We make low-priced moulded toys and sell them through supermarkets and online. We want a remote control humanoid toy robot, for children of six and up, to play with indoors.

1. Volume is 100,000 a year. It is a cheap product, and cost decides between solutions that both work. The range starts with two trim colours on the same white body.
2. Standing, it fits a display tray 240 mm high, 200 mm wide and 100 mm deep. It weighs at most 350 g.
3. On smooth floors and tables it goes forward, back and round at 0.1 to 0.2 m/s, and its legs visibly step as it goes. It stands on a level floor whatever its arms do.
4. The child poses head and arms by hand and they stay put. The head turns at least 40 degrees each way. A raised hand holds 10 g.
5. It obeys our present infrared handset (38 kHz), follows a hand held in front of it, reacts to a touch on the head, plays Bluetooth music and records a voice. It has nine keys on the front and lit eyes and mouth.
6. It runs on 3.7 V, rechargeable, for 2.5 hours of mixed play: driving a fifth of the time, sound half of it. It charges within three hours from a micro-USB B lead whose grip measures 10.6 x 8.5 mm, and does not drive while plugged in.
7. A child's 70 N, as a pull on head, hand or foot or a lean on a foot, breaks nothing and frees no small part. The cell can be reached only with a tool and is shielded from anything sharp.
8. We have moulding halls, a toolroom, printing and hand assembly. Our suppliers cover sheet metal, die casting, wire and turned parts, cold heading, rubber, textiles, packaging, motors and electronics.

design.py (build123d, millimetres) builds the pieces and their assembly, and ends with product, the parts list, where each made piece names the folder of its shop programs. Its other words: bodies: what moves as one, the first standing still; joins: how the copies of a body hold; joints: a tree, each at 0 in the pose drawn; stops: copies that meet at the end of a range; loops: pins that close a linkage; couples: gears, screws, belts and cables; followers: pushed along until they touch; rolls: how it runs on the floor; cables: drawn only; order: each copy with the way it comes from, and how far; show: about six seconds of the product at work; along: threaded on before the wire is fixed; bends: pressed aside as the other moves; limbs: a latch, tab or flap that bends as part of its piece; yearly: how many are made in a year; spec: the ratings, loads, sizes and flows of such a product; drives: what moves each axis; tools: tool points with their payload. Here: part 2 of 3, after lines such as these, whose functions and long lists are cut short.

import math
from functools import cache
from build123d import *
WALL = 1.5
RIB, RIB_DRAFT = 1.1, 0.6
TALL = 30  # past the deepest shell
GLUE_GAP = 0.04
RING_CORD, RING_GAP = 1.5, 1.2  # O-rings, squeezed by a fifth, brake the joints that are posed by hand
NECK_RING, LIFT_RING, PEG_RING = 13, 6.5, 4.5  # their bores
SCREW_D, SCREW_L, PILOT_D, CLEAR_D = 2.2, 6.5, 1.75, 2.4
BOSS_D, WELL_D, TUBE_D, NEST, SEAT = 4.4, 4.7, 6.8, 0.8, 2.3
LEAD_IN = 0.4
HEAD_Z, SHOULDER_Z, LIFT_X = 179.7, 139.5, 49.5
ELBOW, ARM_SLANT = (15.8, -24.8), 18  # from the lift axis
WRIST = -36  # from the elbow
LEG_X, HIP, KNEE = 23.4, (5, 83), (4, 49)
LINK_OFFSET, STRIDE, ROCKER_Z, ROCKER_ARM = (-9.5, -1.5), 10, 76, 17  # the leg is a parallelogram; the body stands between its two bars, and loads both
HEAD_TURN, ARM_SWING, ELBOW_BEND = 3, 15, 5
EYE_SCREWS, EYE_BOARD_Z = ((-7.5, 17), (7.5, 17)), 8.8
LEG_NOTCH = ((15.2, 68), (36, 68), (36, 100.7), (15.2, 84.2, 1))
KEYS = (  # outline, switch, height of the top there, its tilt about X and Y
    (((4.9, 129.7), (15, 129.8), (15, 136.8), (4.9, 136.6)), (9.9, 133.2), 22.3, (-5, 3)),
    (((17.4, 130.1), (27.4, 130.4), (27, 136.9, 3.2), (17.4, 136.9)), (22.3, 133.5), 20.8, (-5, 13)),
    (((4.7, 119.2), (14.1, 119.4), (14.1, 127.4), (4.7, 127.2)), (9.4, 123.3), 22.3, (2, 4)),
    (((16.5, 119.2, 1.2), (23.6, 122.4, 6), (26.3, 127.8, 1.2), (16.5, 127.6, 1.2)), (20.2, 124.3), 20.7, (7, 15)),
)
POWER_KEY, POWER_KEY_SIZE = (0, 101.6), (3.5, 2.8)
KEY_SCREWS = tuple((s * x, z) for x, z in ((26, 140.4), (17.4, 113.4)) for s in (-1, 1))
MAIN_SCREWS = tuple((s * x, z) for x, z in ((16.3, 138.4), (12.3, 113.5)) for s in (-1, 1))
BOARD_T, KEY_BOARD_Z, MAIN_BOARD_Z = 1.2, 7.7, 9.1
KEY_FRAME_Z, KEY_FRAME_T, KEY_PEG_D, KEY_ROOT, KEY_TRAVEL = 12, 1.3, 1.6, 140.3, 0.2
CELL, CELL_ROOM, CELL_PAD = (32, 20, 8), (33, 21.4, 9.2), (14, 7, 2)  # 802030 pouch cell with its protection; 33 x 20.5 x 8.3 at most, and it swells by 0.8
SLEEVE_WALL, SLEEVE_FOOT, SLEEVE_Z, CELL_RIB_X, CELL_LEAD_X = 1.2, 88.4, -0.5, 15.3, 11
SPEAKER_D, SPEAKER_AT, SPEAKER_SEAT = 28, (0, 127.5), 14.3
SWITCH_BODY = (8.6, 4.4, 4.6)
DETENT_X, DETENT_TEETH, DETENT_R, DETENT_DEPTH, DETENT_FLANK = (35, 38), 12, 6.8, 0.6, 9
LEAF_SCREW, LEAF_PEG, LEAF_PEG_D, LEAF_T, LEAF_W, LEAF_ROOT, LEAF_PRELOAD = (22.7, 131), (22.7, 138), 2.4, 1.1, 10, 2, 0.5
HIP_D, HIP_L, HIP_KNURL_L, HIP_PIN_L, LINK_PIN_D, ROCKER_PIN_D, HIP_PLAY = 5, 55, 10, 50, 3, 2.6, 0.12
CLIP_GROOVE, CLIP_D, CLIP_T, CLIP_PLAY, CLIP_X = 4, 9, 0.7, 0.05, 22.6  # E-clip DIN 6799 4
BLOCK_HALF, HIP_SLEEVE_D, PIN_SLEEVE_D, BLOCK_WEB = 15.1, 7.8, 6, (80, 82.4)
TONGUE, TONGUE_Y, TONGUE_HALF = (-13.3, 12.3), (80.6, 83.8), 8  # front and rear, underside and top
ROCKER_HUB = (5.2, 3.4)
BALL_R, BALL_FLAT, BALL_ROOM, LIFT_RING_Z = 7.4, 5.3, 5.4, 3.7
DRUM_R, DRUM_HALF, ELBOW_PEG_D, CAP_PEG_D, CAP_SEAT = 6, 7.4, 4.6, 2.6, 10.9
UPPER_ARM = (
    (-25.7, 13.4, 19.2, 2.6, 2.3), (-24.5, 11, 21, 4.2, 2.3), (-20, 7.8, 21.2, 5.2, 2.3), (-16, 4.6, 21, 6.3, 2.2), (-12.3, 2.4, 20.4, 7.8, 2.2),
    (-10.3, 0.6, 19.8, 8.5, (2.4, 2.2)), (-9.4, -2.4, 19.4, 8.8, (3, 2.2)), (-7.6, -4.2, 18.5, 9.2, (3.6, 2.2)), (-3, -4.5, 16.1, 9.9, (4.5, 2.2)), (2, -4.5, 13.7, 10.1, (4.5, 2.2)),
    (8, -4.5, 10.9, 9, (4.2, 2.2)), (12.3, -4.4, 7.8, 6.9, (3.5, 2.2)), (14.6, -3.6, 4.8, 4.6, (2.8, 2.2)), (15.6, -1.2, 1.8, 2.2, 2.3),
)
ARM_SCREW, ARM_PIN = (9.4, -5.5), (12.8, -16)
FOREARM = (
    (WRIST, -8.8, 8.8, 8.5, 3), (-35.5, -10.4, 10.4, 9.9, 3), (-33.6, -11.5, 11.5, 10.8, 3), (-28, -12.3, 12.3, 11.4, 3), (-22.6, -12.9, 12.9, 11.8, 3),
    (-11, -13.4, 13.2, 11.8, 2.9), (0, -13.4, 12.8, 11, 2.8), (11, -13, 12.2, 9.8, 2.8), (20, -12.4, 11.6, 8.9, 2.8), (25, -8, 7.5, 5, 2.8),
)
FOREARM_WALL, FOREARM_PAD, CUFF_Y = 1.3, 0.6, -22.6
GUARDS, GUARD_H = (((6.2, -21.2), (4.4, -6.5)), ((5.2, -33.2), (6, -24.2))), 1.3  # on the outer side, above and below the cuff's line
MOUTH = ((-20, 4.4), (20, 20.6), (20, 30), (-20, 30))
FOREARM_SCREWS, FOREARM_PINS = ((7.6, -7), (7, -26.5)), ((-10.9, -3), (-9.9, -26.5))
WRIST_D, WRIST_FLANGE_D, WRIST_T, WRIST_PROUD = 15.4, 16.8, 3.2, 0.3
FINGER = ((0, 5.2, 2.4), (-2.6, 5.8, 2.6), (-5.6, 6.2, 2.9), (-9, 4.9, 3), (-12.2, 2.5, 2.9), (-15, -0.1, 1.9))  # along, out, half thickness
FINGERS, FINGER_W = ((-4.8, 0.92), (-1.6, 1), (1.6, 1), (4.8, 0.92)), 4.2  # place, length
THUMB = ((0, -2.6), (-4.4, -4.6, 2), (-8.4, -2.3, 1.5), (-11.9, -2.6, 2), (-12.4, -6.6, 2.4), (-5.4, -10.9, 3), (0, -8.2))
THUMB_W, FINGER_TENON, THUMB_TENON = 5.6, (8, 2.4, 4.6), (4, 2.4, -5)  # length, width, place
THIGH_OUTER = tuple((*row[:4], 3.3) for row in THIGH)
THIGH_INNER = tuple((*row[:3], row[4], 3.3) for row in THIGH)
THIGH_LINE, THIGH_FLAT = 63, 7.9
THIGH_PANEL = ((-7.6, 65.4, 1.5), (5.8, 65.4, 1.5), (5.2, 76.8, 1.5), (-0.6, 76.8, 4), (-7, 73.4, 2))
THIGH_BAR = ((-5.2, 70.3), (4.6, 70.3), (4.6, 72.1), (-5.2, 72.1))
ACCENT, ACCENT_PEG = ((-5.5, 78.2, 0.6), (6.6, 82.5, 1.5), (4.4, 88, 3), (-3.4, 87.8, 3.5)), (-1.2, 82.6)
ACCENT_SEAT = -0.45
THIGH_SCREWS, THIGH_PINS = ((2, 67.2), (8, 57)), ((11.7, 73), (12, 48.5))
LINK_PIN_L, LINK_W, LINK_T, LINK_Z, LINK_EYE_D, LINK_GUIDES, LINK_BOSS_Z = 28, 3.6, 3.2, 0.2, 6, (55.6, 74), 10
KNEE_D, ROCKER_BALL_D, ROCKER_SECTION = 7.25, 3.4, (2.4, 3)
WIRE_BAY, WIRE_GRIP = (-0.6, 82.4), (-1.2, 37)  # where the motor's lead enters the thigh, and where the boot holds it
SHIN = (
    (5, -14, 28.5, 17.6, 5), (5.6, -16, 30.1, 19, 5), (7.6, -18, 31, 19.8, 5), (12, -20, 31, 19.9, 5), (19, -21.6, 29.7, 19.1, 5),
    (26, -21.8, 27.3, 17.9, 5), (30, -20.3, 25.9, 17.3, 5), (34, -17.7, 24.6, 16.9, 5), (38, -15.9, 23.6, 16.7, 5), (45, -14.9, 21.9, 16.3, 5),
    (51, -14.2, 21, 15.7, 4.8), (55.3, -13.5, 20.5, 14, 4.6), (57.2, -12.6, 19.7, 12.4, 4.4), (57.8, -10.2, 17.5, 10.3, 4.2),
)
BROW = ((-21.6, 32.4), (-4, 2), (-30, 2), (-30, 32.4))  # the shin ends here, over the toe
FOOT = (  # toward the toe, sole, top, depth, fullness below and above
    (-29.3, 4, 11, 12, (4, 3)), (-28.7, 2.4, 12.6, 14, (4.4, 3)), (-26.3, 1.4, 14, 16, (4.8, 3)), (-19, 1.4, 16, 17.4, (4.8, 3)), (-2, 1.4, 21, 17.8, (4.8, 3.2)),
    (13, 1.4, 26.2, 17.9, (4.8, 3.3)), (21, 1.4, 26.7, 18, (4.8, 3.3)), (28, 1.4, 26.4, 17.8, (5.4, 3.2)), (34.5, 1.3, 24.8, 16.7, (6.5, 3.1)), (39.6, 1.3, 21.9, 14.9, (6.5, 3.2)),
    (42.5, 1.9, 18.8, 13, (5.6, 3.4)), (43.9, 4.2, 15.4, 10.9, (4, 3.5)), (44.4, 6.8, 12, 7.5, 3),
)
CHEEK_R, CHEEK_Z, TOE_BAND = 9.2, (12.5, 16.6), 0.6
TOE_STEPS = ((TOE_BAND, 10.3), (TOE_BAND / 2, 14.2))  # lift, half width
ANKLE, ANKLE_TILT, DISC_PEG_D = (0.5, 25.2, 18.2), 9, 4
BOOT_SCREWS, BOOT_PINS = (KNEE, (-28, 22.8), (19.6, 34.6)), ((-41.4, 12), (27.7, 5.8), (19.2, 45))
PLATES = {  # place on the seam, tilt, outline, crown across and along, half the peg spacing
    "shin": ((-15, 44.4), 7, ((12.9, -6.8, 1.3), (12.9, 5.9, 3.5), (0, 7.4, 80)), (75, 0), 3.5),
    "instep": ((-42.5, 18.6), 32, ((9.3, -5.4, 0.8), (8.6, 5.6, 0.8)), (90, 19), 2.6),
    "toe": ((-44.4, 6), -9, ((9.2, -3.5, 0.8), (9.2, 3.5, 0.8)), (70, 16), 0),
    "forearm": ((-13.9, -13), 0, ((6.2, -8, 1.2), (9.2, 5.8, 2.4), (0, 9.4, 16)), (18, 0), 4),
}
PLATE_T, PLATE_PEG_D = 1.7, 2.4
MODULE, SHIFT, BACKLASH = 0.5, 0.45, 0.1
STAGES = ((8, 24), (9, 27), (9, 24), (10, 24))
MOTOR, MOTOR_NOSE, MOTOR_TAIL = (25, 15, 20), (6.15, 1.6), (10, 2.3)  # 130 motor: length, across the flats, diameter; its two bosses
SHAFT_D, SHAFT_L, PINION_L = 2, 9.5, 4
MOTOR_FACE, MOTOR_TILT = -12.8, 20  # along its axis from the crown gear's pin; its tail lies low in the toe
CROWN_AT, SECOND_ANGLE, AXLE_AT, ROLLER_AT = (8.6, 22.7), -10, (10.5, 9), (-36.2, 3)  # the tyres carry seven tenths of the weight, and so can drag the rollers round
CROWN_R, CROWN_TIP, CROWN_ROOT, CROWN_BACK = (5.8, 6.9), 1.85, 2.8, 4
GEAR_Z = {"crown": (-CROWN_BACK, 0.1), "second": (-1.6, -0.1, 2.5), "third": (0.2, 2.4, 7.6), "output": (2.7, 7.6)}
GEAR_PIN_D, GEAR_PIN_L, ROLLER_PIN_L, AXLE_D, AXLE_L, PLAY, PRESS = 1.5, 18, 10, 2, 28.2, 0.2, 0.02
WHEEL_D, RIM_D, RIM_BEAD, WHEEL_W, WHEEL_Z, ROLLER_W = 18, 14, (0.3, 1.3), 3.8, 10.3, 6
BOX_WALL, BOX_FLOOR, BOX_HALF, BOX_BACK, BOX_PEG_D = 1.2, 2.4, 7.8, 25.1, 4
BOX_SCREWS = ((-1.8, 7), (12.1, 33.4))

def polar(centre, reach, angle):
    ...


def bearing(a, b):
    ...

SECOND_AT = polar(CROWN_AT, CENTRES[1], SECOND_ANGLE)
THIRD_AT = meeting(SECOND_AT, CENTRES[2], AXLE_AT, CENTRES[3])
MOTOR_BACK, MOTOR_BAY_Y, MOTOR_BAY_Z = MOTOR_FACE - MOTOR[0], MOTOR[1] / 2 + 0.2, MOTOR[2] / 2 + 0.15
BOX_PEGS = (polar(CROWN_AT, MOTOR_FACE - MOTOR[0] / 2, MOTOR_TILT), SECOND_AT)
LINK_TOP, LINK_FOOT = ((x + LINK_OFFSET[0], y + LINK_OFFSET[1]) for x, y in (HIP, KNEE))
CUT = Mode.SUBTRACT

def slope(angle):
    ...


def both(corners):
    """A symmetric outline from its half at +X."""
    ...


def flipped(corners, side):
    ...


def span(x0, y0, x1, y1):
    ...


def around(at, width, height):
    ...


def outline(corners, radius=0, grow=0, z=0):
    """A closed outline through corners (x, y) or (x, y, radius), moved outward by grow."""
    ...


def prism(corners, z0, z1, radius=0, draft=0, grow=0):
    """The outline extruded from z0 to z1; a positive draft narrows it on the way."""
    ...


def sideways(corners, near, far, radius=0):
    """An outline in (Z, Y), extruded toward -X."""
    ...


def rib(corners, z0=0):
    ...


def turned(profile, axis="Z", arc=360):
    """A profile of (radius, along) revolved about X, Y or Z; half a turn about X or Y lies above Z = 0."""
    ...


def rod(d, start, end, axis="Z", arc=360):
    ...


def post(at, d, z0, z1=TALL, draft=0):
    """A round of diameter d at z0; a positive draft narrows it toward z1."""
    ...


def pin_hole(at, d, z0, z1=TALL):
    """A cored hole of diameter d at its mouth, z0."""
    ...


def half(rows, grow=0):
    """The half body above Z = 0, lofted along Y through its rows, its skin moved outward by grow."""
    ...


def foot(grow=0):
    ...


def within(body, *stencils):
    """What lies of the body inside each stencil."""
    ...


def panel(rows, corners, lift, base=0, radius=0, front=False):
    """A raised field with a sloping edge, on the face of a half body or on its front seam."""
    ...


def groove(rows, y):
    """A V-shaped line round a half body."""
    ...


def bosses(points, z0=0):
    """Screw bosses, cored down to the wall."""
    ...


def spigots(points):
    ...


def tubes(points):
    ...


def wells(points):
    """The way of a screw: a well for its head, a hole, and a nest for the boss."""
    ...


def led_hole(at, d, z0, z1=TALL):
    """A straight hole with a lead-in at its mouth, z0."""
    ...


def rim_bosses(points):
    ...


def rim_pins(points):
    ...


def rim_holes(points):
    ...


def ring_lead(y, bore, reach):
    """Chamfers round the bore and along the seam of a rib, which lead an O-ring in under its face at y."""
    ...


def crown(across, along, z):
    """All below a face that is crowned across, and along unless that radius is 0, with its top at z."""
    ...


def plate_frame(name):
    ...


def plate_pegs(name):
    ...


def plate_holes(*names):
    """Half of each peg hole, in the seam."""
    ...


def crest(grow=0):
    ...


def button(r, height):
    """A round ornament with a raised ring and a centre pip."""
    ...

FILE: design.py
@cache
def make_detent_leaf():
    """A spring blade whose ridge clicks into the connector's notches; a wall as wide as the blade ties it to its root"""
    seat = SHOULDER_Z - DETENT_R + DETENT_DEPTH
    top, x0, x1 = seat - 1.3, LEAF_SCREW[0] + 2.4, DETENT_X[1] - 0.2
    blade = ((x0, top - LEAF_T, 0.6), (x1, top - LEAF_T), (x1, top), (x0 + 1.2, top, 0.6), (x0 + 1.2, LEAF_PEG[1] - 0.5), (x0, LEAF_PEG[1] - 0.5))
    with BuildPart() as leaf:
        with BuildSketch():
            SlotCenterPoint(((LEAF_SCREW[0] + LEAF_PEG[0]) / 2, (LEAF_SCREW[1] + LEAF_PEG[1]) / 2), LEAF_SCREW, 5.6)
            for p, d in ((LEAF_SCREW, SCREW_D), (LEAF_PEG, LEAF_PEG_D)):
                with Locations(p):
                    Circle(d / 2 + 0.05, mode=CUT)
        extrude(amount=LEAF_ROOT / 2, both=True)
        add([prism(blade, 0, way * LEAF_W / 2, draft=RIB_DRAFT, grow=0.03) for way in (-1, 1)])
        add(sideways(((-2, top - 0.3), (2, top - 0.3), (0, seat + LEAF_PRELOAD + 0.3, 0.6)), -x1 + 0.2, -DETENT_X[0] - 0.2))
    return leaf.part


def elbow_frame(side=1):
    return Pos(side * ELBOW[0], ELBOW[1]) * Rot(0, 0, side * ARM_SLANT)


def drum(grow=0):
    r, w = DRUM_R + grow, DRUM_HALF + grow
    return elbow_frame() * turned(((0, -w), (3.4, -w), (r, 0.3 - w, 2 + grow), (r, w - 0.3, 2 + grow), (3.4, w), (0, w)) if not grow else ((0, -w), (r, 0.4 - w, 0.5), (r, w - 0.4, 0.5), (0, w)), "X", 180)


def arm_mouths():
    opening = sideways(((-1, -BALL_R - 0.4), (2.2, -BALL_R - 0.2, 5), (BALL_ROOM, -5.2, 1), (BALL_ROOM, 5, 1), (2.2, BALL_R - 0.6, 5), (-1, BALL_R - 0.4)), 1, 8)
    return [opening, *(elbow_frame() * rod(ELBOW_PEG_D + 0.15, way * (DRUM_HALF - 2.8), way * (DRUM_HALF + 2), "X", 180) for way in (-1, 1))]


def upper_arm(posts):
    with BuildPart() as shell:
        add([half(UPPER_ARM), drum()])
        with BuildPart(mode=CUT):
            add([half(UPPER_ARM, -WALL), drum(-WALL)])
            add([post((0, 0), 8.6, BALL_ROOM, draft=-RIB_DRAFT), *rim_bosses([ARM_PIN]), *posts], mode=CUT)
        add(arm_mouths(), mode=CUT)
        add(turned(((0, 0), (TUBE_D / 2 - 0.3, 0), (TUBE_D / 2, 0.5), (TUBE_D / 2 + 0.05, BALL_ROOM), (0, BALL_ROOM))))
    return shell.part


@cache
def make_upper_arm_left_front():
    with BuildPart() as shell:
        add(upper_arm(bosses([ARM_SCREW])))
        add(pin_hole((0, 0), PILOT_D, 0, 7.5), mode=CUT)
        add(spigots([(0, 0), ARM_SCREW]) + rim_pins([ARM_PIN]))
    return shell.part


@cache
def make_upper_arm_left_rear():
    with BuildPart() as shell:
        add(upper_arm(tubes([ARM_SCREW])))
        add(wells([(0, 0), ARM_SCREW]) + rim_holes([ARM_PIN]), mode=CUT)
    return shell.part.mirror(Plane.XY)


@cache
def make_upper_arm_right_front():
    return make_upper_arm_left_front().mirror(Plane.YZ)


@cache
def make_upper_arm_right_rear():
    return make_upper_arm_left_rear().mirror(Plane.YZ)


def forearm_mouths():
    r, flange, stub, ledge = WRIST_D / 2 + 0.1, WRIST_FLANGE_D / 2 + 0.15, PEG_RING / 2 + 0.15, WRIST + FOREARM_WALL
    wrist = turned(((0, WRIST - 3), (r, WRIST - 3), (r, ledge), (flange, ledge), (flange, ledge + 2), (stub, ledge + 2), (stub, ledge + 6), (0, ledge + 6)), "Y", 180)
    return [prism(MOUTH, 0, 14, draft=1), wrist, *plate_holes("forearm")]


@cache
def forearm_skin():
    with BuildPart() as skin:
        add(half(FOREARM))
        add(groove(FOREARM, CUFF_Y), mode=CUT)
        add(panel(FOREARM, both(((7, -21.2, 1.2), (9.6, -5.6, 3), (0, -0.6, 14))), FOREARM_PAD, front=True))
        add(panel(FOREARM, both(((5.4, -33.2, 1.6), (6, -24.4, 1.6))), FOREARM_PAD, front=True))
        add(post((0, 0), 7.6, 8, CAP_SEAT + 0.4))
    return skin.part


def forearm(posts, pads=(), shoulder=DRUM_HALF):
    """Its peg turns in the upper arm's drum; the rib behind the cuff bears on the wrist's ring"""
    ring_top = WRIST - WRIST_PROUD + WRIST_T + RING_GAP
    ring_rib = rib(span(-20, ring_top, 20, ring_top + RIB)).cut(*ring_lead(ring_top, PEG_RING / 2 + 0.1, PEG_RING / 2 + RING_CORD + 0.5))
    peg, tip = ELBOW_PEG_D / 2, DRUM_HALF - 2.2
    with BuildPart() as shell:
        add([forearm_skin(), *pads])
        with BuildPart(mode=CUT):
            add(half(FOREARM, -FOREARM_WALL))
            add([post((0, 0), 7, shoulder, draft=-1), ring_rib, rib(around((0, ring_top + 3), RIB, 5), 2.8), *rim_bosses(FOREARM_PINS), *posts], mode=CUT)
        add(turned(((0, tip), (peg - 0.3, tip), (peg, tip + 0.3), (peg, shoulder), (0, shoulder))))
        add([*forearm_mouths(), post((0, 0), 7.8, CAP_SEAT), pin_hole((0, 0), CAP_PEG_D + 0.15, CAP_SEAT, DRUM_HALF - 1)], mode=CUT)
    return shell.part


@cache
def make_forearm_left_outer():
    pads = [panel(FOREARM, both(corners), GUARD_H, radius=1.5) for corners in GUARDS]
    with BuildPart() as shell:
        add(forearm(bosses(FOREARM_SCREWS), pads))
        add(spigots(FOREARM_SCREWS) + rim_pins(FOREARM_PINS))
    return shell.part


@cache
def make_forearm_right_inner():
    with BuildPart() as shell:
        add(forearm(tubes(FOREARM_SCREWS), shoulder=DRUM_HALF + RING_GAP))
        add(wells(FOREARM_SCREWS) + rim_holes(FOREARM_PINS), mode=CUT)
    return shell.part


@cache
def make_forearm_right_outer():
    return make_forearm_left_outer().mirror(Plane.XY)


@cache
def make_forearm_left_inner():
    return make_forearm_right_inner().mirror(Plane.XY)


@cache
def make_elbow_cap():
    with BuildPart() as cap:
        add(button(3.7, 2.8))
        add(post((0, 0), CAP_PEG_D, -4, 0))
    return cap.part


def tenon(size, z0, z1, grow=0):
    return prism(around((0, size[2]), *size[:2]), z0, z1, grow=grow)


@cache
def make_wrist():
    """The end face of the cuff, which turns in it and carries the claw."""
    r, flange, stub, shoulder, top = WRIST_D / 2, WRIST_FLANGE_D / 2, PEG_RING / 2, WRIST_PROUD + FOREARM_WALL + 0.05, WRIST_T + RING_GAP + RIB + 0.4
    with BuildPart() as wrist:
        add(turned(((0, 0), (r - 0.3, 0), (r, 0.3), (r, shoulder), (flange, shoulder), (flange, WRIST_T), (stub, WRIST_T), (stub, top - 0.3), (stub - 0.3, top), (0, top))))
        add([tenon(size, 0, WRIST_T, GLUE_GAP) for size in (FINGER_TENON, THUMB_TENON)], mode=CUT)
        add([pin_hole((0, 0), PEG_RING - 2.4, top, WALL), *(prism(around((side * 5.5, -0.4), 2.6, 5), WRIST_T, WALL, 1) for side in (-1, 1))], mode=CUT)
    return wrist.part


@cache
def make_fingers():
    """Four jointed fingers, curled toward the thumb."""
    rings = [(*FINGER[0], 1)]
    for start, end in zip(FINGER, FINGER[1:]):
        rings += [(*(a + (b - a) * k for a, b in zip(start, end)), size) for k, size in ((0.7, 1), (0.85, 0.88), (1, 1))]
    rings[-2:] = [(*FINGER[-1], 0.85), (FINGER[-1][0] - 0.7, FINGER[-1][1] - 0.6, FINGER[-1][2], 0.45)]
    with BuildPart() as bank:
        add([Solid.make_loft([Wire([Edge.make_ellipse(t * size, FINGER_W / 2 * min(size, t / 2.4), Plane((x, y * length, z), (0, 0, 1), (0, 1, 0)))]) for y, z, t, size in rings], ruled=True) for x, length in FINGERS])
        add(Rot(90, 0, 0) * tenon(FINGER_TENON, -WRIST_T, 0.5))
    return bank.part


@cache
def make_thumb():
    with BuildPart() as thumb:
        with BuildSketch():
            add(Face(outline([(z, y, *r) for y, z, *r in THUMB])))
        extrude(amount=THUMB_W / 2, both=True)
        fillet([e for e in thumb.edges() if abs(e.center().Z) > THUMB_W / 2 - 0.01 and e.center().Y < -0.01], 1.1)
        for way in (-1, 1):
            add([post(p, d, way * THUMB_W / 2, way * 1.1, draft=3) for p, d in (((-7.3, -5), 2.4), ((-4.9, -9.7), 2))], mode=CUT)
            add([Pos(*p) * Rot(0, 0, turn) * prism(span(-5, -0.25, 5, 0.25), way * (THUMB_W / 2 - 0.4), way * THUMB_W, draft=-20) for p, turn in (((-6, -2.2), -22), ((-6.3, -7.6), 32))], mode=CUT)
        add(prism(span(THUMB_TENON[2] - THUMB_TENON[1] / 2, -0.5, THUMB_TENON[2] + THUMB_TENON[1] / 2, WRIST_T), -THUMB_TENON[0] / 2, THUMB_TENON[0] / 2))
    return thumb.part


# ---------------------------------------------------------------- trim plates


def plate(name, skin, fields, grooves=()):
    """A crowned plate that lies on the seam of two shells, with raised fields and pegs."""
    _, _, corners, radii, _ = PLATES[name]
    seat = plate_frame(name).inverse() * skin
    with BuildPart() as trim:
        add(within(prism(both(corners), -8, 5), crown(*radii, PLATE_T)))
        fillet(trim.faces().sort_by(Axis.Z)[-1].edges(), 0.7)
        relief = within(crown(*radii, PLATE_T + 0.6), *(prism(field, PLATE_T - 0.8, PLATE_T + 0.7, r, 30, 0.5) for field, r in fields))
        add(relief)
        add([seat, seat.mirror(Plane.YZ), *grooves], mode=CUT)
        add([post(p, PLATE_PEG_D, -2.8, 0.8) for p in plate_pegs(name)])
    return trim.part


def pocket(at, width, height, floor):
    return prism(around(at, width, height), PLATE_T + floor, PLATE_T + 0.7, 0.2, -35)


@cache
def make_shin_plate():
    slats = [pocket((x, 0), 1.2, 6.8, 0.05 - x**2 / 150) for x in (2.35 * k for k in range(-3, 4))]
    return plate("shin", half(SHIN, GLUE_GAP), [(around((0, 0), 18.4, 9.6), 2)], slats)


@cache
def make_instep_plate():
    return plate("instep", foot(TOE_BAND + GLUE_GAP), [(around((0, 0.6), 12.6, 6.8), 1)], [pocket((0, y), 10, 1.2, -0.1) for y in (-0.9, 2.1)])


@cache
def make_toe_plate():
    return plate("toe", foot(TOE_BAND + GLUE_GAP), [(around((0, 0.3), 14.6, 1.9), 0.7)])


@cache
def make_forearm_plate():
    return plate("forearm", half(FOREARM, FOREARM_PAD + GLUE_GAP), [(around((0, 0.2), 6.2, 8), 0.9)], [pocket((0, 0.2), 3.6, 5.4, 0)])


# ---------------------------------------------------------------- legs


def pelvis_relief(grow=0):
    """What the inner thigh gives up to the pelvis, through its whole stride."""
    flat, (x0, z0), (x1, z1) = THIGH_FLAT, LEG_NOTCH[3][:2], LEG_NOTCH[2]
    rise = (z1 - z0) / (x1 - x0)
    top = z0 - 0.5 + (LEG_X - x0) * rise
    roof = Rot(0, -90, 0) * prism(((-4, top + 4 * rise), (16, top - 16 * rise), (16, 100), (-4, 100)), -25, 25, grow=grow).cut(prism(span(flat + 1 - grow, 60, 30, 110), -30, 30))
    side = Rot(0, -90, 0) * prism(((flat, 74.4, 1.6), (flat + 7, 67.6), (flat + 7, 100), (flat, 100)), -25, 25, grow=grow)
    return [side, *(roof.rotate(Axis((*HIP, 0), (0, 0, 1)), way * STRIDE) for way in (-1, 1))]


def stride_arc(width, z0, draft=0):
    """The way of the hip pin through the inner thigh; a play of 0.15 at its ends is the stride's last degree."""
    reach, middle = math.dist(HIP, LINK_TOP), bearing(HIP, LINK_TOP)
    ends = [polar(HIP, reach, middle + a) for a in (1 - STRIDE, 0, STRIDE - 1)]
    rims = [Pos(0, 0, z) * Wire([Edge.make_three_point_arc(*ends)]).offset_2d(width / 2 - slope(draft) * (z - z0)) for z in (z0, TALL)]
    return Solid.make_loft(rims, ruled=True)


def thigh_skin(rows, side):
    with BuildPart() as skin:
        add(half(rows))
        add(groove(rows, THIGH_LINE), mode=CUT)
        add(panel(rows, flipped(THIGH_PANEL, side), 0.4, front=True))
        add(panel(rows, flipped(THIGH_BAR, side), 0.9, 0.4, 0.8, front=True))
    return skin.part


def link_face(side):
    """How far from the seam the outer or the inner shell meets the link."""
    return LINK_T / 2 + side * LINK_Z + 0.15


def link_guide(y, side):
    """A notched rib. The outer shell's have a finger behind the link, which holds its eye ready for the pin."""
    x = LINK_FOOT[0] + (LINK_TOP[0] - LINK_FOOT[0]) * (y - LINK_FOOT[1]) / (LINK_TOP[1] - LINK_FOOT[1])
    front, back = x - LINK_W / 2 - 0.35, x + LINK_W / 2 + 0.7
    return rib(span(-14, y, back + (RIB if side > 0 else -1), y + RIB)).cut(prism(span(front, y - 1, back, y + 3), 0, link_face(side)))


def knee_mouths(side):
    """Inside the boot, the thigh is open in front to the link's foot, and below to the motor's lead"""
    x, y = LINK_FOOT
    link = prism(span(-14, y, x + LINK_W / 2, LINK_GUIDES[0] - 0.1), 0, link_face(side))
    return [prism(span(-14, 40, x + 3.6, y + 5.1), 0, 14, 1, 1), link, prism(span(x, 41, 0.4, y), 0, 3.2, draft=1)]


def clip_slit():
    """The E-clip goes in through the rear seam, and lies between the two hip bosses"""
    r = CLIP_D / 2 + 0.2
    return prism(((HIP[0] - r, HIP[1] - r, r - 0.1), (20, HIP[1] - r), (20, HIP[1] + r), (HIP[0] - r, HIP[1] + r, r - 0.1)), 0, LEG_X - CLIP_X + 0.1)


@cache
def make_thigh_left_outer():
    """A rib stands over the link's eye and the end of its pin, and keeps both in place; two more brace the hip's boss"""
    (x0, y0), (x1, y1) = polar(THIGH_SCREWS[0], BOSS_D / 2 - 0.6, bearing(THIGH_SCREWS[0], HIP)), polar(HIP, 8, bearing(THIGH_SCREWS[0], HIP))
    braces = [rib(((x0 - RIB / 2, y0), (x0 + RIB / 2, y0), (x1 + RIB / 2, y1), (x1 - RIB / 2, y1)), 0.3), rib(around((HIP[0] + 2, HIP[1] - 3), 23, RIB), link_face(1) + 0.3)]
    keeper = rib(span(LINK_TOP[0] - RIB / 2, LINK_GUIDES[1] + RIB / 2, LINK_TOP[0] + RIB / 2, 92), link_face(1))
    with BuildPart() as shell:
        add(thigh_skin(THIGH_OUTER, 1))
        add(prism(ACCENT, 1, TALL, grow=0.1).cut(half(THIGH_OUTER, ACCENT_SEAT)), mode=CUT)
        with BuildPart(mode=CUT):
            add(half(THIGH_OUTER, -WALL))
            add([*bosses(THIGH_SCREWS), *rim_bosses(THIGH_PINS), *(link_guide(y, 1) for y in LINK_GUIDES), keeper, *braces, post(HIP, HIP_D + 3.4, 0, draft=-1)], mode=CUT)
        add([led_hole(HIP, HIP_D + HIP_PLAY, 0, HIP_L / 2 - LEG_X + 0.3), post(KNEE, KNEE_D, 0), *knee_mouths(1), post(ACCENT_PEG, 1.7, 4)], mode=CUT)
        add(spigots(THIGH_SCREWS) + rim_pins(THIGH_PINS))
    return shell.part


@cache
def make_thigh_right_inner():
    """A fork takes the rocker's ball; the ends of the hip pin's slot stop the stride; the motor's plug passes between slot and hip"""
    fork, slot = around((HIP[0], ROCKER_Z), ROCKER_BALL_D + HIP_PLAY, 5), LINK_PIN_D + 0.3
    hubs = [post(HIP, HIP_D + 3.4, 0, draft=-1), stride_arc(slot + 2.8, link_face(-1), -1), prism(fork, 4.6, TALL, 0.5, -1, 1.2)]
    r, mouth = (HIP_D + HIP_PLAY) / 2, THIGH_FLAT - LEAD_IN
    journal = Pos(*HIP) * turned(((0, 0), (r + slope(RIB_DRAFT) * mouth, 0), (r, mouth), (r + 2 * LEAD_IN, THIGH_FLAT + LEAD_IN), (0, THIGH_FLAT + LEAD_IN)))
    bores = [journal, stride_arc(slot + 0.1, 0, RIB_DRAFT), prism(fork, 0, TALL, 0.5), prism(around(WIRE_BAY, 2.9, 3.9), 0, TALL, 0.5, RIB_DRAFT)]
    with BuildPart() as shell:
        add(thigh_skin(THIGH_INNER, -1))
        add(pelvis_relief(), mode=CUT)
        with BuildPart(mode=CUT):
            add(half(THIGH_INNER, -WALL))
            add(pelvis_relief(1.2), mode=CUT)
            add([*tubes(THIGH_SCREWS), *rim_bosses(THIGH_PINS), link_guide(LINK_GUIDES[0], -1), *hubs], mode=CUT)
        add(prism(around(LINK_TOP, LINK_EYE_D + 0.9, LINK_EYE_D + 4), 0, link_face(-1), 3.2), mode=CUT)
        add([*wells(THIGH_SCREWS), *rim_holes(THIGH_PINS), post(KNEE, KNEE_D, 0), *knee_mouths(-1), clip_slit(), *bores], mode=CUT)
    return shell.part


@cache
def make_thigh_right_outer():
    return make_thigh_left_outer().mirror(Plane.XY)


@cache
def make_thigh_left_inner():
    return make_thigh_right_inner().mirror(Plane.XY)


@cache
def make_thigh_accent_left():
    with BuildPart() as accent:
        add(within(half(THIGH_OUTER, 0.65), prism(ACCENT, 1, TALL)))
        add(half(THIGH_OUTER, ACCENT_SEAT + GLUE_GAP), mode=CUT)
        add(post(ACCENT_PEG, 1.6, 4.6, 7.2))
    return accent.part


@cache
def make_thigh_accent_right():
    return make_thigh_accent_left().mirror(Plane.XY)


@cache
def make_hip_block():
    """It is moulded round hip shaft and hip pin, and carries the rocker on a peg; its tongues take the legs' moments into both torso shells"""
    peg, hub_top, hub_foot = ROCKER_PIN_D / 2, ROCKER_Z + ROCKER_HUB[1] / 2 + 0.1, ROCKER_Z - ROCKER_HUB[1] / 2
    with BuildPart() as block:
        for way in (-1, 1):
            add([post(at, d, 0, way * BLOCK_HALF, RIB_DRAFT) for at, d in ((HIP, HIP_SLEEVE_D), (LINK_TOP, PIN_SLEEVE_D))])
            add(prism(span(LINK_TOP[0], BLOCK_WEB[0], HIP[0], BLOCK_WEB[1]), 0, way * BLOCK_HALF, draft=RIB_DRAFT))
            add(prism(span(TONGUE[0], TONGUE_Y[0], TONGUE[1], TONGUE_Y[1]), 0, way * TONGUE_HALF, 0.6, RIB_DRAFT))
        add(Pos(HIP[0], 0) * turned(((0, hub_foot), (peg - 0.3, hub_foot), (peg, hub_foot + 0.3), (peg, hub_top), (2, hub_top + 0.05), (2, BLOCK_WEB[0] + 0.6), (0, BLOCK_WEB[0] + 0.6)), "Y"))
        add([post(at, d, -BLOCK_HALF, BLOCK_HALF) for at, d in ((HIP, HIP_D), (LINK_TOP, LINK_PIN_D))], mode=CUT)
    return block.part


@cache
def make_hip_shaft():
    """One steel shaft carries both thighs, each kept by an E-clip; the knurl in its middle is left plain"""
    r, end, groove_r, x0, x1 = HIP_D / 2, HIP_L / 2, CLIP_GROOVE / 2, CLIP_X - CLIP_PLAY / 2, CLIP_X + CLIP_T + CLIP_PLAY / 2
    profile = ((r, x0), (groove_r, x0), (groove_r, x1), (r, x1), (r, end - LEAD_IN), (r - LEAD_IN, end), (0, end))
    with BuildPart() as shaft:
        add(turned((*((a, -z) for a, z in profile[::-1]), *profile)))
    return shaft.part


@cache
def make_leg_link():
    """Parallel to the thigh and as long, it keeps the sole level; a child's 70 N on the toe puts 360 N in it"""
    middle = [(a + b) / 2 for a, b in zip(LINK_TOP, LINK_FOOT)]
    with BuildPart() as link:
        with BuildSketch():
            SlotCenterPoint(middle, LINK_TOP, LINK_W)
            with Locations(LINK_TOP, LINK_FOOT):
                Circle(LINK_EYE_D / 2)
        extrude(amount=LINK_T / 2, both=True)
        add([led_hole(p, LINK_PIN_D + HIP_PLAY, way * LINK_T / 2, 0) for p in (LINK_TOP, LINK_FOOT) for way in (-1, 1)], mode=CUT)
    return link.part

@cache
def make_hip_rocker():
    """It sends one leg back as the other goes forward; forced the same way, the legs bend it until they reach their stops."""
    with BuildPart() as rocker:
        with BuildSketch(Plane.YZ):
            Ellipse(ROCKER_SECTION[0] / 2, ROCKER_SECTION[1] / 2)
        extrude(amount=ROCKER_ARM, both=True)
        with Locations((-ROCKER_ARM, 0), (ROCKER_ARM, 0)):
            Sphere(ROCKER_BALL_D / 2)
        Cylinder(ROCKER_HUB[0] / 2, ROCKER_HUB[1])
        Cylinder((ROCKER_PIN_D + HIP_PLAY) / 2, ROCKER_HUB[1], mode=CUT)
    return rocker.part


def boot_mouths():
    """The opening for the thigh; and for gearbox, wheels and roller in the sole"""
    gap = BOX_WALL + 0.3
    return [
        prism(span(-11.5, 52, 17.9, 64), 0, CHEEK_Z[0], draft=1),
        prism(span(ROLLER_AT[0] - 3.6, -2, -24, 7), 0, ROLLER_PIN_L / 2 + 1.4, draft=1),
        prism(span(-27.6, -2, -17.7, 5), 0, MOTOR_BAY_Z + gap, draft=1),
        prism(span(AXLE_AT[0], -2, 23.4, 4.4), 0, BOX_HALF + gap, draft=1),
        prism(span(AXLE_AT[0] - WHEEL_D / 2 - 0.3, -2, AXLE_AT[0] + WHEEL_D / 2 + 0.6, 7.5), 0, WHEEL_Z + WHEEL_W + 0.5, draft=1),
        *plate_holes("shin", "instep", "toe"),
    ]


def shin(grow=0):
    return half(SHIN, grow).cut(prism(BROW, 0, TALL, draft=-1.5, grow=-grow))


@cache
def boot_skin():
    top = CHEEK_Z[1]
    collar = prism(((-23.5, 30), (-17, 30), (-3, 6.2), (-10.6, 6.2), (-21.4, 21.5, 12)), -1, TALL, draft=1)
    rivet = turned(((0, -1.5), (2.6, -1.5), (2, 0.5, 0.5), (1.2, 0.6), (0.8, 1.1), (0, 1.1)))
    with BuildPart() as skin:
        add(foot())
        for lift, width in TOE_STEPS:
            add(within(foot(lift), prism(span(-50, 1.4 + lift, lift - 21, 32), 0, width, draft=2)))
        add(within(foot(0.8), collar))
        add(Rot(0, 0, 90) * panel(FOOT, ((18.4, 34.4, 2.4), (6.4, 32, 1.2), (6.4, 19, 1.2), (18.4, 26, 2.4)), 0.5))
        add([shin(), Pos(4, 13, 19.7) * rivet, Pos(-29.8, 14.6, 17.7) * rivet])
        add(Pos(*KNEE) * turned(((0, 8), (CHEEK_R, 8), (CHEEK_R - 0.2, top - 2.2, 2), (7.2, top), (0, top))))
    return skin.part


def boot(outside, posts, cheek_room):
    sockets = [post(p, BOX_PEG_D + 2.4, z + 0.1, draft=-1).cut(pin_hole(p, BOX_PEG_D + 0.15, z)) for p, z in zip(BOX_PEGS, (MOTOR_BAY_Z + BOX_WALL, BOX_HALF + BOX_WALL))]
    with BuildPart() as shell:
        add([boot_skin(), *outside])
        with BuildPart(mode=CUT):
            add([foot(-WALL), shin(-WALL), motor_bay(BOX_WALL + PLAY)])
            add(Pos(*KNEE) * turned(((0, 7), (CHEEK_R - WALL, 7), (CHEEK_R - WALL - 0.2, cheek_room[0]), cheek_room[1:], (0, cheek_room[2]))))
            add([*sockets, post(LINK_FOOT, LINK_PIN_D + 2.6, LINK_BOSS_Z, draft=-1), *rim_bosses(BOOT_PINS), *posts], mode=CUT)
        journal = [post(KNEE, TUBE_D, 0, CHEEK_Z[0] + 1, draft=-RIB_DRAFT)]
        add(boot_mouths()[0].cut(*journal, *posts), mode=CUT)
        add([*boot_mouths()[1:], led_hole(LINK_FOOT, LINK_PIN_D + 0.03, LINK_BOSS_Z, LINK_PIN_L / 2 + 0.2)], mode=CUT)
    return shell.part


def knob(at, r, top):
    return Pos(*at) * turned(((0, 16), (r, 16), (r - 0.2, top, 1.1), (0, top)))


def ankle_frame():
    return Rot(-ANKLE_TILT, 0, 0)


@cache
def make_boot_left_outer():
    """A notched rib keeps the knee's flexing from the motor's solder joints"""
    x, y = WIRE_GRIP
    grip = rib(span(-20, y - RIB / 2, x + 2.6, y + RIB / 2)).cut(prism(around(WIRE_GRIP, 1, 3), 0, 2.6))
    r = TUBE_D / 2 + 0.08
    journal = Pos(*KNEE) * turned(((0, 7.1), (r - LEAD_IN, 7.1), (r, 7.1 + LEAD_IN), (r + 0.2, TALL), (0, TALL)))
    with BuildPart() as shell:
        add(boot([Pos(*ANKLE) * ankle_frame() * post((0, 0), 11, -1.2, 0), knob((5, 36.4), 2.4, 17.6)], [*bosses(BOOT_SCREWS), grip, journal], (13.6, 6.4, CHEEK_Z[1] - WALL)))
        add([pin_hole(KNEE, DISC_PEG_D + 0.15, CHEEK_Z[1], 9.2), post(ANKLE, DISC_PEG_D + 0.1, 14)], mode=CUT)
        add(spigots(BOOT_SCREWS) + rim_pins(BOOT_PINS))
    return shell.part


@cache
def make_boot_right_inner():
    knee_dome = Pos(*KNEE) * turned(((0, 15), (7, 15), (6.8, 17.5, 0.8), (5.3, 17.9), (5, 18.4, 0.3), (3, 18.9, 3), (0, 18.9)))
    knobs = [knob((0, 28.3), 4.7, 19.9), knob((7.6, 30.6), 4.2, 19.3)]
    with BuildPart() as shell:
        add(boot([knee_dome, *knobs], tubes(BOOT_SCREWS), (13.6, 5.2, 16.2)))
        add(wells(BOOT_SCREWS) + rim_holes(BOOT_PINS), mode=CUT)
    return shell.part


@cache
def make_boot_right_outer():
    return make_boot_left_outer().mirror(Plane.XY)


@cache
def make_boot_left_inner():
    return make_boot_right_inner().mirror(Plane.XY)


def disc_peg():
    return post((0, 0), DISC_PEG_D, -2.8, 0.5).cut(post((0, 0), DISC_PEG_D - 2.2, -2.8, 0.5))


@cache
def make_knee_disc():
    with BuildPart() as disc:
        add(turned(((0, 0), (6.9, 0), (6.7, 1.2, 0.5), (5.2, 1.7), (5, 1.4), (4.5, 1.5), (4.3, 2, 0.3), (2, 2.4, 6), (0, 2.4))))
        with PolarLocations(3, 3, 90):
            add(post((0, 0), 1.3, 1.7, 3), mode=CUT)
        add(disc_peg())
    return disc.part


@cache
def make_ankle_disc():
    with BuildPart() as disc:
        add(ankle_frame() * turned(((0, 0), (6, 0), (5.6, 1.2, 0.5), (4, 2.2, 0.5), (0, 2.2))))
        add(ankle_frame() * prism(around((0, 0), 1.1, 6.6), 1.6, 3, 0.5, -15), mode=CUT)
        add(disc_peg())
    return disc.part


# ---------------------------------------------------------------- foot drive


def tooth_angle(teeth, shift, r):
    """Half the angle of an involute tooth at radius r."""
    pressure, pitch = math.radians(20), MODULE * teeth / 2
    there = math.acos(min(pitch * math.cos(pressure) / r, 1))
    thickness = MODULE * (math.pi / 2 + 2 * shift * math.tan(pressure)) - BACKLASH / 2
    return math.degrees(thickness / 2 / pitch + math.tan(pressure) - pressure - math.tan(there) + there)


def gear(teeth, z0, z1):
    """Pinions are shifted out and wheels in by the same amount; a tooth points along X."""
    shift, pitch = SHIFT if teeth < 17 else -SHIFT, MODULE * teeth / 2
    root, tip = pitch + MODULE * (shift - 1.25), pitch + MODULE * (shift + (0.85 if shift > 0 else 1))
    base = max(pitch * math.cos(math.radians(20)), root)
    flank, edges = [(r, tooth_angle(teeth, shift, r)) for r in (base, (base + tip) / 2, tip)], []
    for middle in (360 * k / teeth for k in range(teeth)):
        up, down = ([polar((0, 0), r, middle + way * a) for r, a in flank] for way in (-1, 1))
        roots = [polar((0, 0), root, middle + a) for a in (-flank[0][1], flank[0][1], 360 / teeth - flank[0][1])]
        edges += [Edge.make_three_point_arc(*up), Edge.make_line(up[2], down[2]), Edge.make_three_point_arc(*down[::-1]), Edge.make_line(*roots[1:])]
        edges += [Edge.make_line(roots[0], up[0]), Edge.make_line(down[0], roots[1])] * (base > root)
    return Pos(0, 0, z0) * Solid.extrude(Face(Wire(edges)), (0, 0, z1 - z0))


def crown_tooth():
    """A face-gear tooth: at each radius, the rack that rolls on the motor's pinion."""
    (pinion, teeth), faces = STAGES[0], []
    for radius in CROWN_R:
        r = radius * pinion / teeth
        flank = math.tan(math.acos(MODULE * pinion / 2 * math.cos(math.radians(20)) / r))
        width = math.pi * radius / teeth - math.radians(tooth_angle(pinion, SHIFT, r)) * r - BACKLASH / 2
        points = [(way * min(width + (depth - r) * flank, 0.72), -depth) for way, depth in ((1, CROWN_ROOT + 0.1), (1, CROWN_TIP), (-1, CROWN_TIP), (-1, CROWN_ROOT + 0.1))]
        faces.append(Wire.make_polygon([(radius, y, z) for y, z in points]))
    return Solid.make_loft(faces, ruled=True)


def pin_bore():
    return post((0, 0), GEAR_PIN_D + 0.12, -10, 10)


@cache
def make_motor_pinion():
    with BuildPart() as pinion:
        add(gear(STAGES[0][0], 0, PINION_L))
        add(post((0, 0), SHAFT_D - PRESS, 0), mode=CUT)
    return pinion.part


@cache
def make_crown_gear():
    with BuildPart() as wheel:
        add(post((0, 0), 2 * CROWN_R[1] + 0.3, -CROWN_BACK, -CROWN_ROOT))
        with PolarLocations(0, STAGES[0][1]):
            add(crown_tooth())
        add(gear(STAGES[1][0], -CROWN_ROOT, GEAR_Z["crown"][1]))
        add(pin_bore(), mode=CUT)
    return wheel.part


def compound_gear(stage, levels):
    with BuildPart() as wheel:
        add([gear(STAGES[stage][1], *levels[:2]), gear(STAGES[stage + 1][0], *levels[1:])])
        add(pin_bore(), mode=CUT)
    return wheel.part


@cache
def make_second_gear():
    return compound_gear(1, GEAR_Z["second"])


@cache
def make_third_gear():
    return compound_gear(2, GEAR_Z["third"])


@cache
def make_output_gear():
    z0, z1 = GEAR_Z["output"]
    with BuildPart() as wheel:
        add(gear(STAGES[3][1], z0, z1))
        add(turned(((2.3, z0), (3.8, z0), (3.7, z1 - 2), (2.4, z1 - 2))), mode=CUT)
        add(post((0, 0), AXLE_D - PRESS, 0), mode=CUT)
    return wheel.part


@cache
def make_axle():
    """Knurls, 2.12 over their crests, grip the gear and both wheels; they are left plain here"""
    r, end = AXLE_D / 2, AXLE_L / 2
    with BuildPart() as axle:
        add(turned(((0, -end), (r - 0.2, -end), (r, 0.2 - end), (r, end - 0.2), (r - 0.2, end), (0, end))))
    return axle.part


def rim(r):
    """The rim, with the bead that keeps the tyre on."""
    rise, z = RIM_BEAD
    return (r, 0), (r, z - 0.8), (r + rise, z), (r, z + 0.8)


@cache
def make_wheel():
    r, bore = RIM_D / 2, (AXLE_D - PRESS) / 2
    with BuildPart() as wheel:
        add(turned(((bore, 0), *rim(r), (r, WHEEL_W - 0.3), (r - 0.3, WHEEL_W), (r - 1.2, WHEEL_W), (r - 1.3, 1.3), (2.3, 1.3), (2.2, WHEEL_W), (bore, WHEEL_W))))
    return wheel.part


@cache
def make_tyre():
    with BuildPart() as tyre:
        with BuildSketch():
            Circle(WHEEL_D / 2)
            with PolarLocations(WHEEL_D / 2 + 0.15, 24, 7.5):
                Circle(0.5, mode=CUT)
        extrude(amount=WHEEL_W)
        add(turned(((0, 0), *rim(RIM_D / 2 - 0.1), (RIM_D / 2 - 0.1, WHEEL_W), (0, WHEEL_W))), mode=CUT)
    return tyre.part


@cache
def make_roller():
    r, w = ROLLER_AT[1], ROLLER_W / 2
    with BuildPart() as roller:
        add(turned(((GEAR_PIN_D / 2 + 0.08, -w), (r - 0.1, -w, 0.8), (r, 0), (r - 0.1, w, 0.8), (GEAR_PIN_D / 2 + 0.08, w))))
    return roller.part


def motor_frame():
    return Pos(*CROWN_AT) * Rot(0, 0, MOTOR_TILT)


def on_motor(along, across):
    return polar(polar(CROWN_AT, along, MOTOR_TILT), across, MOTOR_TILT + 90)


def gear_room(grow=0):
    wall = MOTOR_FACE + BOX_WALL
    floor = (BOX_FLOOR - on_motor(wall, 0)[1]) / math.cos(math.radians(MOTOR_TILT))
    corners = ((*on_motor(wall, floor), 5), (BOX_BACK, BOX_FLOOR, 9), (BOX_BACK, 27.7, 7.5), (*on_motor(2, MOTOR_BAY_Y), 7.5), (*on_motor(wall, MOTOR_BAY_Y), 0.3))
    return prism(corners, 0, BOX_HALF + grow, draft=RIB_DRAFT, grow=grow)


def motor_bay(grow=0):
    return motor_frame() * prism(span(MOTOR_BACK - 0.2, -MOTOR_BAY_Y, MOTOR_FACE + 0.1, MOTOR_BAY_Y), 0, MOTOR_BAY_Z + grow, 0.3, RIB_DRAFT, grow)


def gearbox_mouths():
    return [
        motor_frame() * rod(MOTOR_NOSE[0] + 0.1, MOTOR_FACE - 1, MOTOR_FACE + 2, "X", 180),
        motor_frame() * rod(MOTOR_TAIL[0] + 0.15, MOTOR_BACK - MOTOR_TAIL[1] - 0.3, MOTOR_BACK + 1, "X", 180),
        motor_frame() * prism(span(MOTOR_BACK, MOTOR_BAY_Y - 1, MOTOR_BACK + 9, MOTOR_BAY_Y + 3), 0, 8, draft=1),
        prism(span(ROLLER_AT[0] - 5, -1, ROLLER_AT[0] + 3.3, 6.4), 0, ROLLER_W / 2 + PLAY),
    ]


def roller_arm():
    return (ROLLER_AT[0] - 2, 1.2, 1.5), on_motor(MOTOR_BACK - 0.8, -MOTOR_BAY_Y - 0.6), on_motor(MOTOR_BACK - 0.8, MOTOR_BAY_Y - 1), (ROLLER_AT[0] - 2, 5, 1.5)


def gearbox(shoulders, ear_height):
    """One half of the box; shoulders: how near the parting each gear's boss comes."""
    pins, outer = (CROWN_AT, SECOND_AT, THIRD_AT), BOX_HALF + BOX_WALL
    with BuildPart() as box:
        add([gear_room(BOX_WALL), motor_bay(BOX_WALL)])
        add(motor_frame() * prism(span(MOTOR_BACK - MOTOR_TAIL[1], 1 - MOTOR_BAY_Y, MOTOR_BACK - 0.5, MOTOR_BAY_Y - 0.4), 0, MOTOR_BAY_Z + BOX_WALL, draft=RIB_DRAFT))  # it bears the roller's arm
        add([post(p, 5.6, 0, ear_height, draft=1) for p in BOX_SCREWS] + [post(on_motor(MOTOR_FACE - 0.3, -MOTOR_BAY_Y - BOX_WALL - 0.3), 1.7, 0, ear_height, draft=1)])
        add(prism(roller_arm(), ROLLER_W / 2 + PLAY, ROLLER_PIN_L / 2 + 1.1, draft=RIB_DRAFT))
        add([post(p, BOX_PEG_D, outer - 1, WHEEL_Z - PLAY) for p in (CROWN_AT, THIRD_AT, AXLE_AT)])
        add([post(p, BOX_PEG_D, z - 1, z + 2.8) for p, z in zip(BOX_PEGS, (MOTOR_BAY_Z + BOX_WALL, outer))])
        with BuildPart(mode=CUT):
            add([gear_room(), motor_bay()])
            add([post(p, 4.3 if p == AXLE_AT else 3.6, z, draft=-RIB_DRAFT) for p, z in zip((*pins, AXLE_AT), shoulders) if z < BOX_HALF], mode=CUT)
        add([post(p, GEAR_PIN_D + 0.03, GEAR_PIN_L / 2 + 0.1, 0, -0.5) for p in pins] + [post(AXLE_AT, AXLE_D + 0.15, 0), post(ROLLER_AT, GEAR_PIN_D + 0.05, 0, ROLLER_PIN_L / 2 + 0.1)], mode=CUT)
        add(gearbox_mouths(), mode=CUT)
    return box.part


@cache
def make_gearbox_case():
    with BuildPart() as case:
        add(gearbox([GEAR_Z[name][-1] + PLAY for name in GEAR_Z], 6.5))
        add([post(p, PILOT_D - 0.1, 0, draft=-RIB_DRAFT) for p in BOX_SCREWS], mode=CUT)
    return case.part


@cache
def make_gearbox_lid():
    second = PLAY - GEAR_Z["second"][0]
    with BuildPart() as lid:
        add(gearbox([CROWN_BACK + PLAY, second, second, 4], WALL))
        add(Pos(*THIRD_AT) * Rot(0, 0, bearing(SECOND_AT, THIRD_AT) + 100) * turned(span(GEAR_PIN_D / 2 + 0.1, PLAY - GEAR_Z["third"][0], 1.8, second), arc=200))
        add([post(p, CLEAR_D, 0) for p in BOX_SCREWS], mode=CUT)
    return lid.part.mirror(Plane.XY)


# ---------------------------------------------------------------- boards

# All leads that pass through a board are clipped to 1 after soldering
MAIN_BOARD = both(((14.3, 96.8), (14.3, 113), (18.8, 113), (19.5, 120), (19.5, 141.6)))
KEY_BOARD = both(((11.4, 97.5), (11.4, 105.6), (16, 105.6), (20.4, 111), (20.4, 119.2), (26.2, 119.8), (29.2, 128), (29.2, 143.3), (22.5, 143.3), (20.5, 141.6)))
EYE_BOARD = both(((4.5, -16.4), (11.2, -6), (11.2, 17.8), (8.8, 20.2)))
MOUNT_HOLE_D, PLUG_PITCH, SOCKET_H, PLUG_H = 2.4, 1.25, 4.2, 5.7  # Molex PicoBlade
CELL_PITCH, CELL_SOCKET_H, CELL_PLUG_H = 2, 6, 8  # JST PH
MAIN_PLUGS = {"cell": (3, (0, 114.8), 0), "left motor": (2, (7.8, 114.4), 0), "right motor": (2, (-7.8, 114.4), 0), "speaker": (2, (16.6, 116), 0), "head": (4, (0, 138.6), 0), "keys": (6, (16.6, 123.8), 90)}
KEY_PLUG, EYE_PLUG, FOIL_PLUG = (6, (0, 127.5), 90), (4, (0, -5), 0), (2, (0, 16), 0)
PLUNGER_D = 3.5
SWITCHES = (*(key[1] for key in KEYS), *flipped([key[1] for key in KEYS], -1), POWER_KEY)


def board(corners, holes):
    with BuildPart() as laminate:
        with BuildSketch():
            add(Face(outline(corners, 1)))
            with Locations(*holes):
                Circle(MOUNT_HOLE_D / 2, mode=CUT)
        extrude(amount=BOARD_T)
    return laminate.part


@cache
def make_main_board():
    return board(MAIN_BOARD, MAIN_SCREWS)


@cache
def make_key_board():
    return board(KEY_BOARD, KEY_SCREWS)


@cache
def make_eye_board():
    return board(EYE_BOARD, EYE_SCREWS)


# ---------------------------------------------------------------- bought parts

ON_FACE = (Align.CENTER, Align.CENTER, Align.MIN)
SWITCH_TRAVEL, SPEAKER_TAB, MOTOR_TAB = 2, (9.5, 3.4), (5, MOTOR[1] / 2 + 0.5, 1.5 - MOTOR[0])
CAPACITOR_D, CAPACITOR_L, CAPACITOR_LEAD_D = 2, 2.3, 0.45  # axial ceramic, 100 nF 50 V


@cache
def make_screw():
    r = SCREW_D / 2
    with BuildPart() as screw:
        add(turned(((0, -SCREW_L), (0.2, -SCREW_L), (r, 1.75 - SCREW_L), (r, 0), (2.1, 0), (2.1, 1.05), (1.4, 1.8), (0, 1.8))))
        add([prism(around((0, 0), *size), 0.9, 2) for size in ((2.2, 0.5), (0.5, 2.2))], mode=CUT)
    return screw.part


def dowel(d, length):
    with BuildPart() as pin:
        Cylinder(d / 2, length, align=ON_FACE)
        chamfer(pin.edges().filter_by(GeomType.CIRCLE), d / 10)
    return pin.part


@cache
def make_gear_pin():
    return dowel(GEAR_PIN_D, GEAR_PIN_L)


@cache
def make_roller_pin():
    return dowel(GEAR_PIN_D, ROLLER_PIN_L)


@cache
def make_link_pin():
    return dowel(LINK_PIN_D, LINK_PIN_L)


@cache
def make_hip_pin():
    return dowel(LINK_PIN_D, HIP_PIN_L)


@cache
def make_hip_clip():
    """Its mouth opens toward -X."""
    r = CLIP_GROOVE / 2
    with BuildPart() as clip:
        with BuildSketch():
            Circle(CLIP_D / 2)
            Circle(r, mode=CUT)
            Rectangle(CLIP_D, 1.7 * r, align=(Align.MAX, Align.CENTER), mode=CUT)
            with Locations(*(polar((0, 0), r, a) for a in (-60, 60))):
                Circle(1.2, mode=CUT)
        extrude(amount=CLIP_T)
    return clip.part


@cache
def make_motor_case():
    """It comes with a capacitor soldered across its tabs, against the brushes' radio noise"""
    length, flats, d = MOTOR
    with BuildPart() as case:
        add(post((0, 0), d, -length, 0))
        Box(d, flats, 2 * length, mode=Mode.INTERSECT)
        add([post((0, 0), MOTOR_NOSE[0], 0, MOTOR_NOSE[1]), post((0, 0), MOTOR_TAIL[0], -length, -length - MOTOR_TAIL[1])])
        with Locations(MOTOR_TAB, *flipped([MOTOR_TAB], -1)):
            Box(1.6, 1.4, 0.4)
        with Locations((0, MOTOR_TAB[1] + 0.55, MOTOR_TAB[2] - 0.35)):
            Cylinder(CAPACITOR_LEAD_D / 2, 2 * MOTOR_TAB[0], rotation=(0, 90, 0))
            Cylinder(CAPACITOR_D / 2, CAPACITOR_L, rotation=(0, 90, 0))
        add([post((0, 0), SHAFT_D + 0.05, -length, 2), post((0, 0), 13, 3 - length, -2)], mode=CUT)
    return case.part


@cache
def make_motor_rotor():
    with BuildPart() as rotor:
        add([post((0, 0), SHAFT_D, 0.2 - MOTOR[0], SHAFT_L), post((0, 0), 12.4, 3.2 - MOTOR[0], -2.2)])
    return rotor.part


@cache
def make_cell():
    with BuildPart() as cell:
        Box(*CELL)
        fillet(cell.edges().filter_by(Axis.Y), 2)
    return cell.part


@cache
def make_cell_pad():
    with BuildPart() as pad:
        Box(*CELL_PAD, align=ON_FACE)
    return pad.part


def o_ring(bore):
    with BuildPart() as ring:
        Torus((bore + RING_CORD) / 2, RING_CORD / 2)
    return ring.part


@cache
def make_neck_ring():
    return o_ring(NECK_RING)


@cache
def make_lift_ring():
    return o_ring(LIFT_RING)


@cache
def make_peg_ring():
    return o_ring(PEG_RING)


@cache
def make_speaker():
    r = SPEAKER_D / 2
    with BuildPart() as speaker:
        add(turned(((0, 0.9), (1.5, 0.9), (4, 1.3), (r - 1.4, 0.4), (r - 1.4, 0), (r, 0), (r, 1.6), (r - 1.5, 1.6), (7, 2.6), (6.4, 2.6), (6.4, 4.5), (0, 4.5))))
        add(prism(around((SPEAKER_TAB[0], 0), 2.4, 7), 1.8, SPEAKER_TAB[1]))
    return speaker.part


@cache
def make_lamp():
    with BuildPart() as lamp:
        add(turned(((0, 0), (1.9, 0), (1.9, 1), (1.5, 1), (1.5, 5.2, 1.4), (0, 5.2))))
    return lamp.part


@cache
def make_receiver():
    with BuildPart() as receiver:
        Box(5, 4, 2.4, align=ON_FACE)
        add(turned(((0, 2), (1.6, 2), (1.6, 4, 1.4), (0, 4))))
    return receiver.part


@cache
def make_tact_switch():
    with BuildPart() as switch:
        Box(6, 6, 3.5, align=ON_FACE)
        add(post((0, 0), 3.55, 2.5 - KEY_TRAVEL), mode=CUT)
    return switch.part


@cache
def make_switch_plunger():
    with BuildPart() as plunger:
        add(post((0, 0), PLUNGER_D, 2.5, KEY_FRAME_Z - KEY_BOARD_Z))
    return plunger.part


@cache
def make_slide_switch():
    with BuildPart() as switch:
        Box(*SWITCH_BODY, align=ON_FACE)
        with Locations((0, 0, 1.5)):
            Box(2 + SWITCH_TRAVEL, 2.1, 4, align=ON_FACE, mode=CUT)
    return switch.part


@cache
def make_switch_knob():
    with BuildPart() as knob:
        Box(2, 2, SWITCH_BODY[2] + 2.5, align=ON_FACE)
    return knob.part


@cache
def make_usb_socket():
    mouth = both(((2.7, -0.95), (3.45, -0.1), (3.45, 0.9)))  # micro-USB B, 6.9 x 1.85
    with BuildPart() as socket:
        add(prism(mouth, 0, 6.4, grow=0.3))
        add(prism(mouth, 1.4, 6.4), mode=CUT)
        add(prism(span(-2.5, 0, 2.5, 0.6), 1, 5.4))
    return socket.part


@cache
def make_microphone():
    with BuildPart() as microphone:
        Cylinder(3, 2.2, align=ON_FACE)
    return microphone.part


@cache
def make_touch_foil():
    with BuildPart() as foil:
        add(within(crest(-WALL - 0.02), prism(span(-4, 22, 4, 40), 2, 11)))
        add(crest(-WALL - 0.22), mode=CUT)
    return foil.part


def plug_body(length, z0, z1, grow=0, size=1):
    return prism(both(((length / 2, -1.1 * size), (length / 2, 0.9 * size), (0.5, 0.9 * size), (0.5, 1.3 * size))), z0, z1, grow=grow)


def socket(ways, pitch=PLUG_PITCH, height=SOCKET_H, size=1):
    with BuildPart() as header:
        Box(pitch * (ways - 1) + 3 * size, 3.4 * size, height, align=ON_FACE)
        add(plug_body(pitch * (ways - 1) + 1.9 * size, 1.4, height, size=size), mode=CUT)
    return header.part


def plug(ways, pitch=PLUG_PITCH, height=PLUG_H, size=1):
    with BuildPart() as housing:
        add(plug_body(pitch * (ways - 1) + 1.9 * size, 1.4, height, PRESS / 2, size))
    return housing.part


@cache
def make_socket_2():
    return socket(2)


@cache
def make_socket_3():
    return socket(3, CELL_PITCH, CELL_SOCKET_H, 1.3)


@cache
def make_socket_4():
    return socket(4)


@cache
def make_socket_6():
    return socket(6)


@cache
def make_plug_2():
    return plug(2)


@cache
def make_plug_3():
    return plug(3, CELL_PITCH, CELL_PLUG_H, 1.3)


@cache
def make_plug_4():
    return plug(4)


@cache
def make_plug_6():
    return plug(6)


# ---------------------------------------------------------------- places

SIDES = LEFT, RIGHT = 1, -1
OVER = Rot(0, 180, 0)
TORSO = Location(Plane.XZ)
HEAD = Pos(0, 0, HEAD_Z) * Rot(0, 0, HEAD_TURN) * TORSO
SHOULDER = {s: Pos(s * LIFT_X, 0, SHOULDER_Z) * Rot(-ARM_SWING, 0, 0) * TORSO for s in SIDES}
ARM = {s: SHOULDER[s] * elbow_frame(s) * Rot(-ELBOW_BEND, 0, 0) * Rot(0, 90, 0) for s in SIDES}
LEG = {s: Pos(s * LEG_X, 0, 0) * Location(Plane.YZ) for s in SIDES}
OUTWARD = {LEFT: Location(), RIGHT: OVER}
HAND = {s: ARM[s] * OUTWARD[s] * Pos(0, WRIST - WRIST_PROUD) for s in SIDES}
HIPS = Location(Plane.YZ)
MOTOR_AT = {s: LEG[s] * motor_frame() * Pos(MOTOR_FACE, 0) * Rot(0, 90, 0) for s in SIDES}
SLEEVE = Pos(0, -SLEEVE_Z, SLEEVE_FOOT)
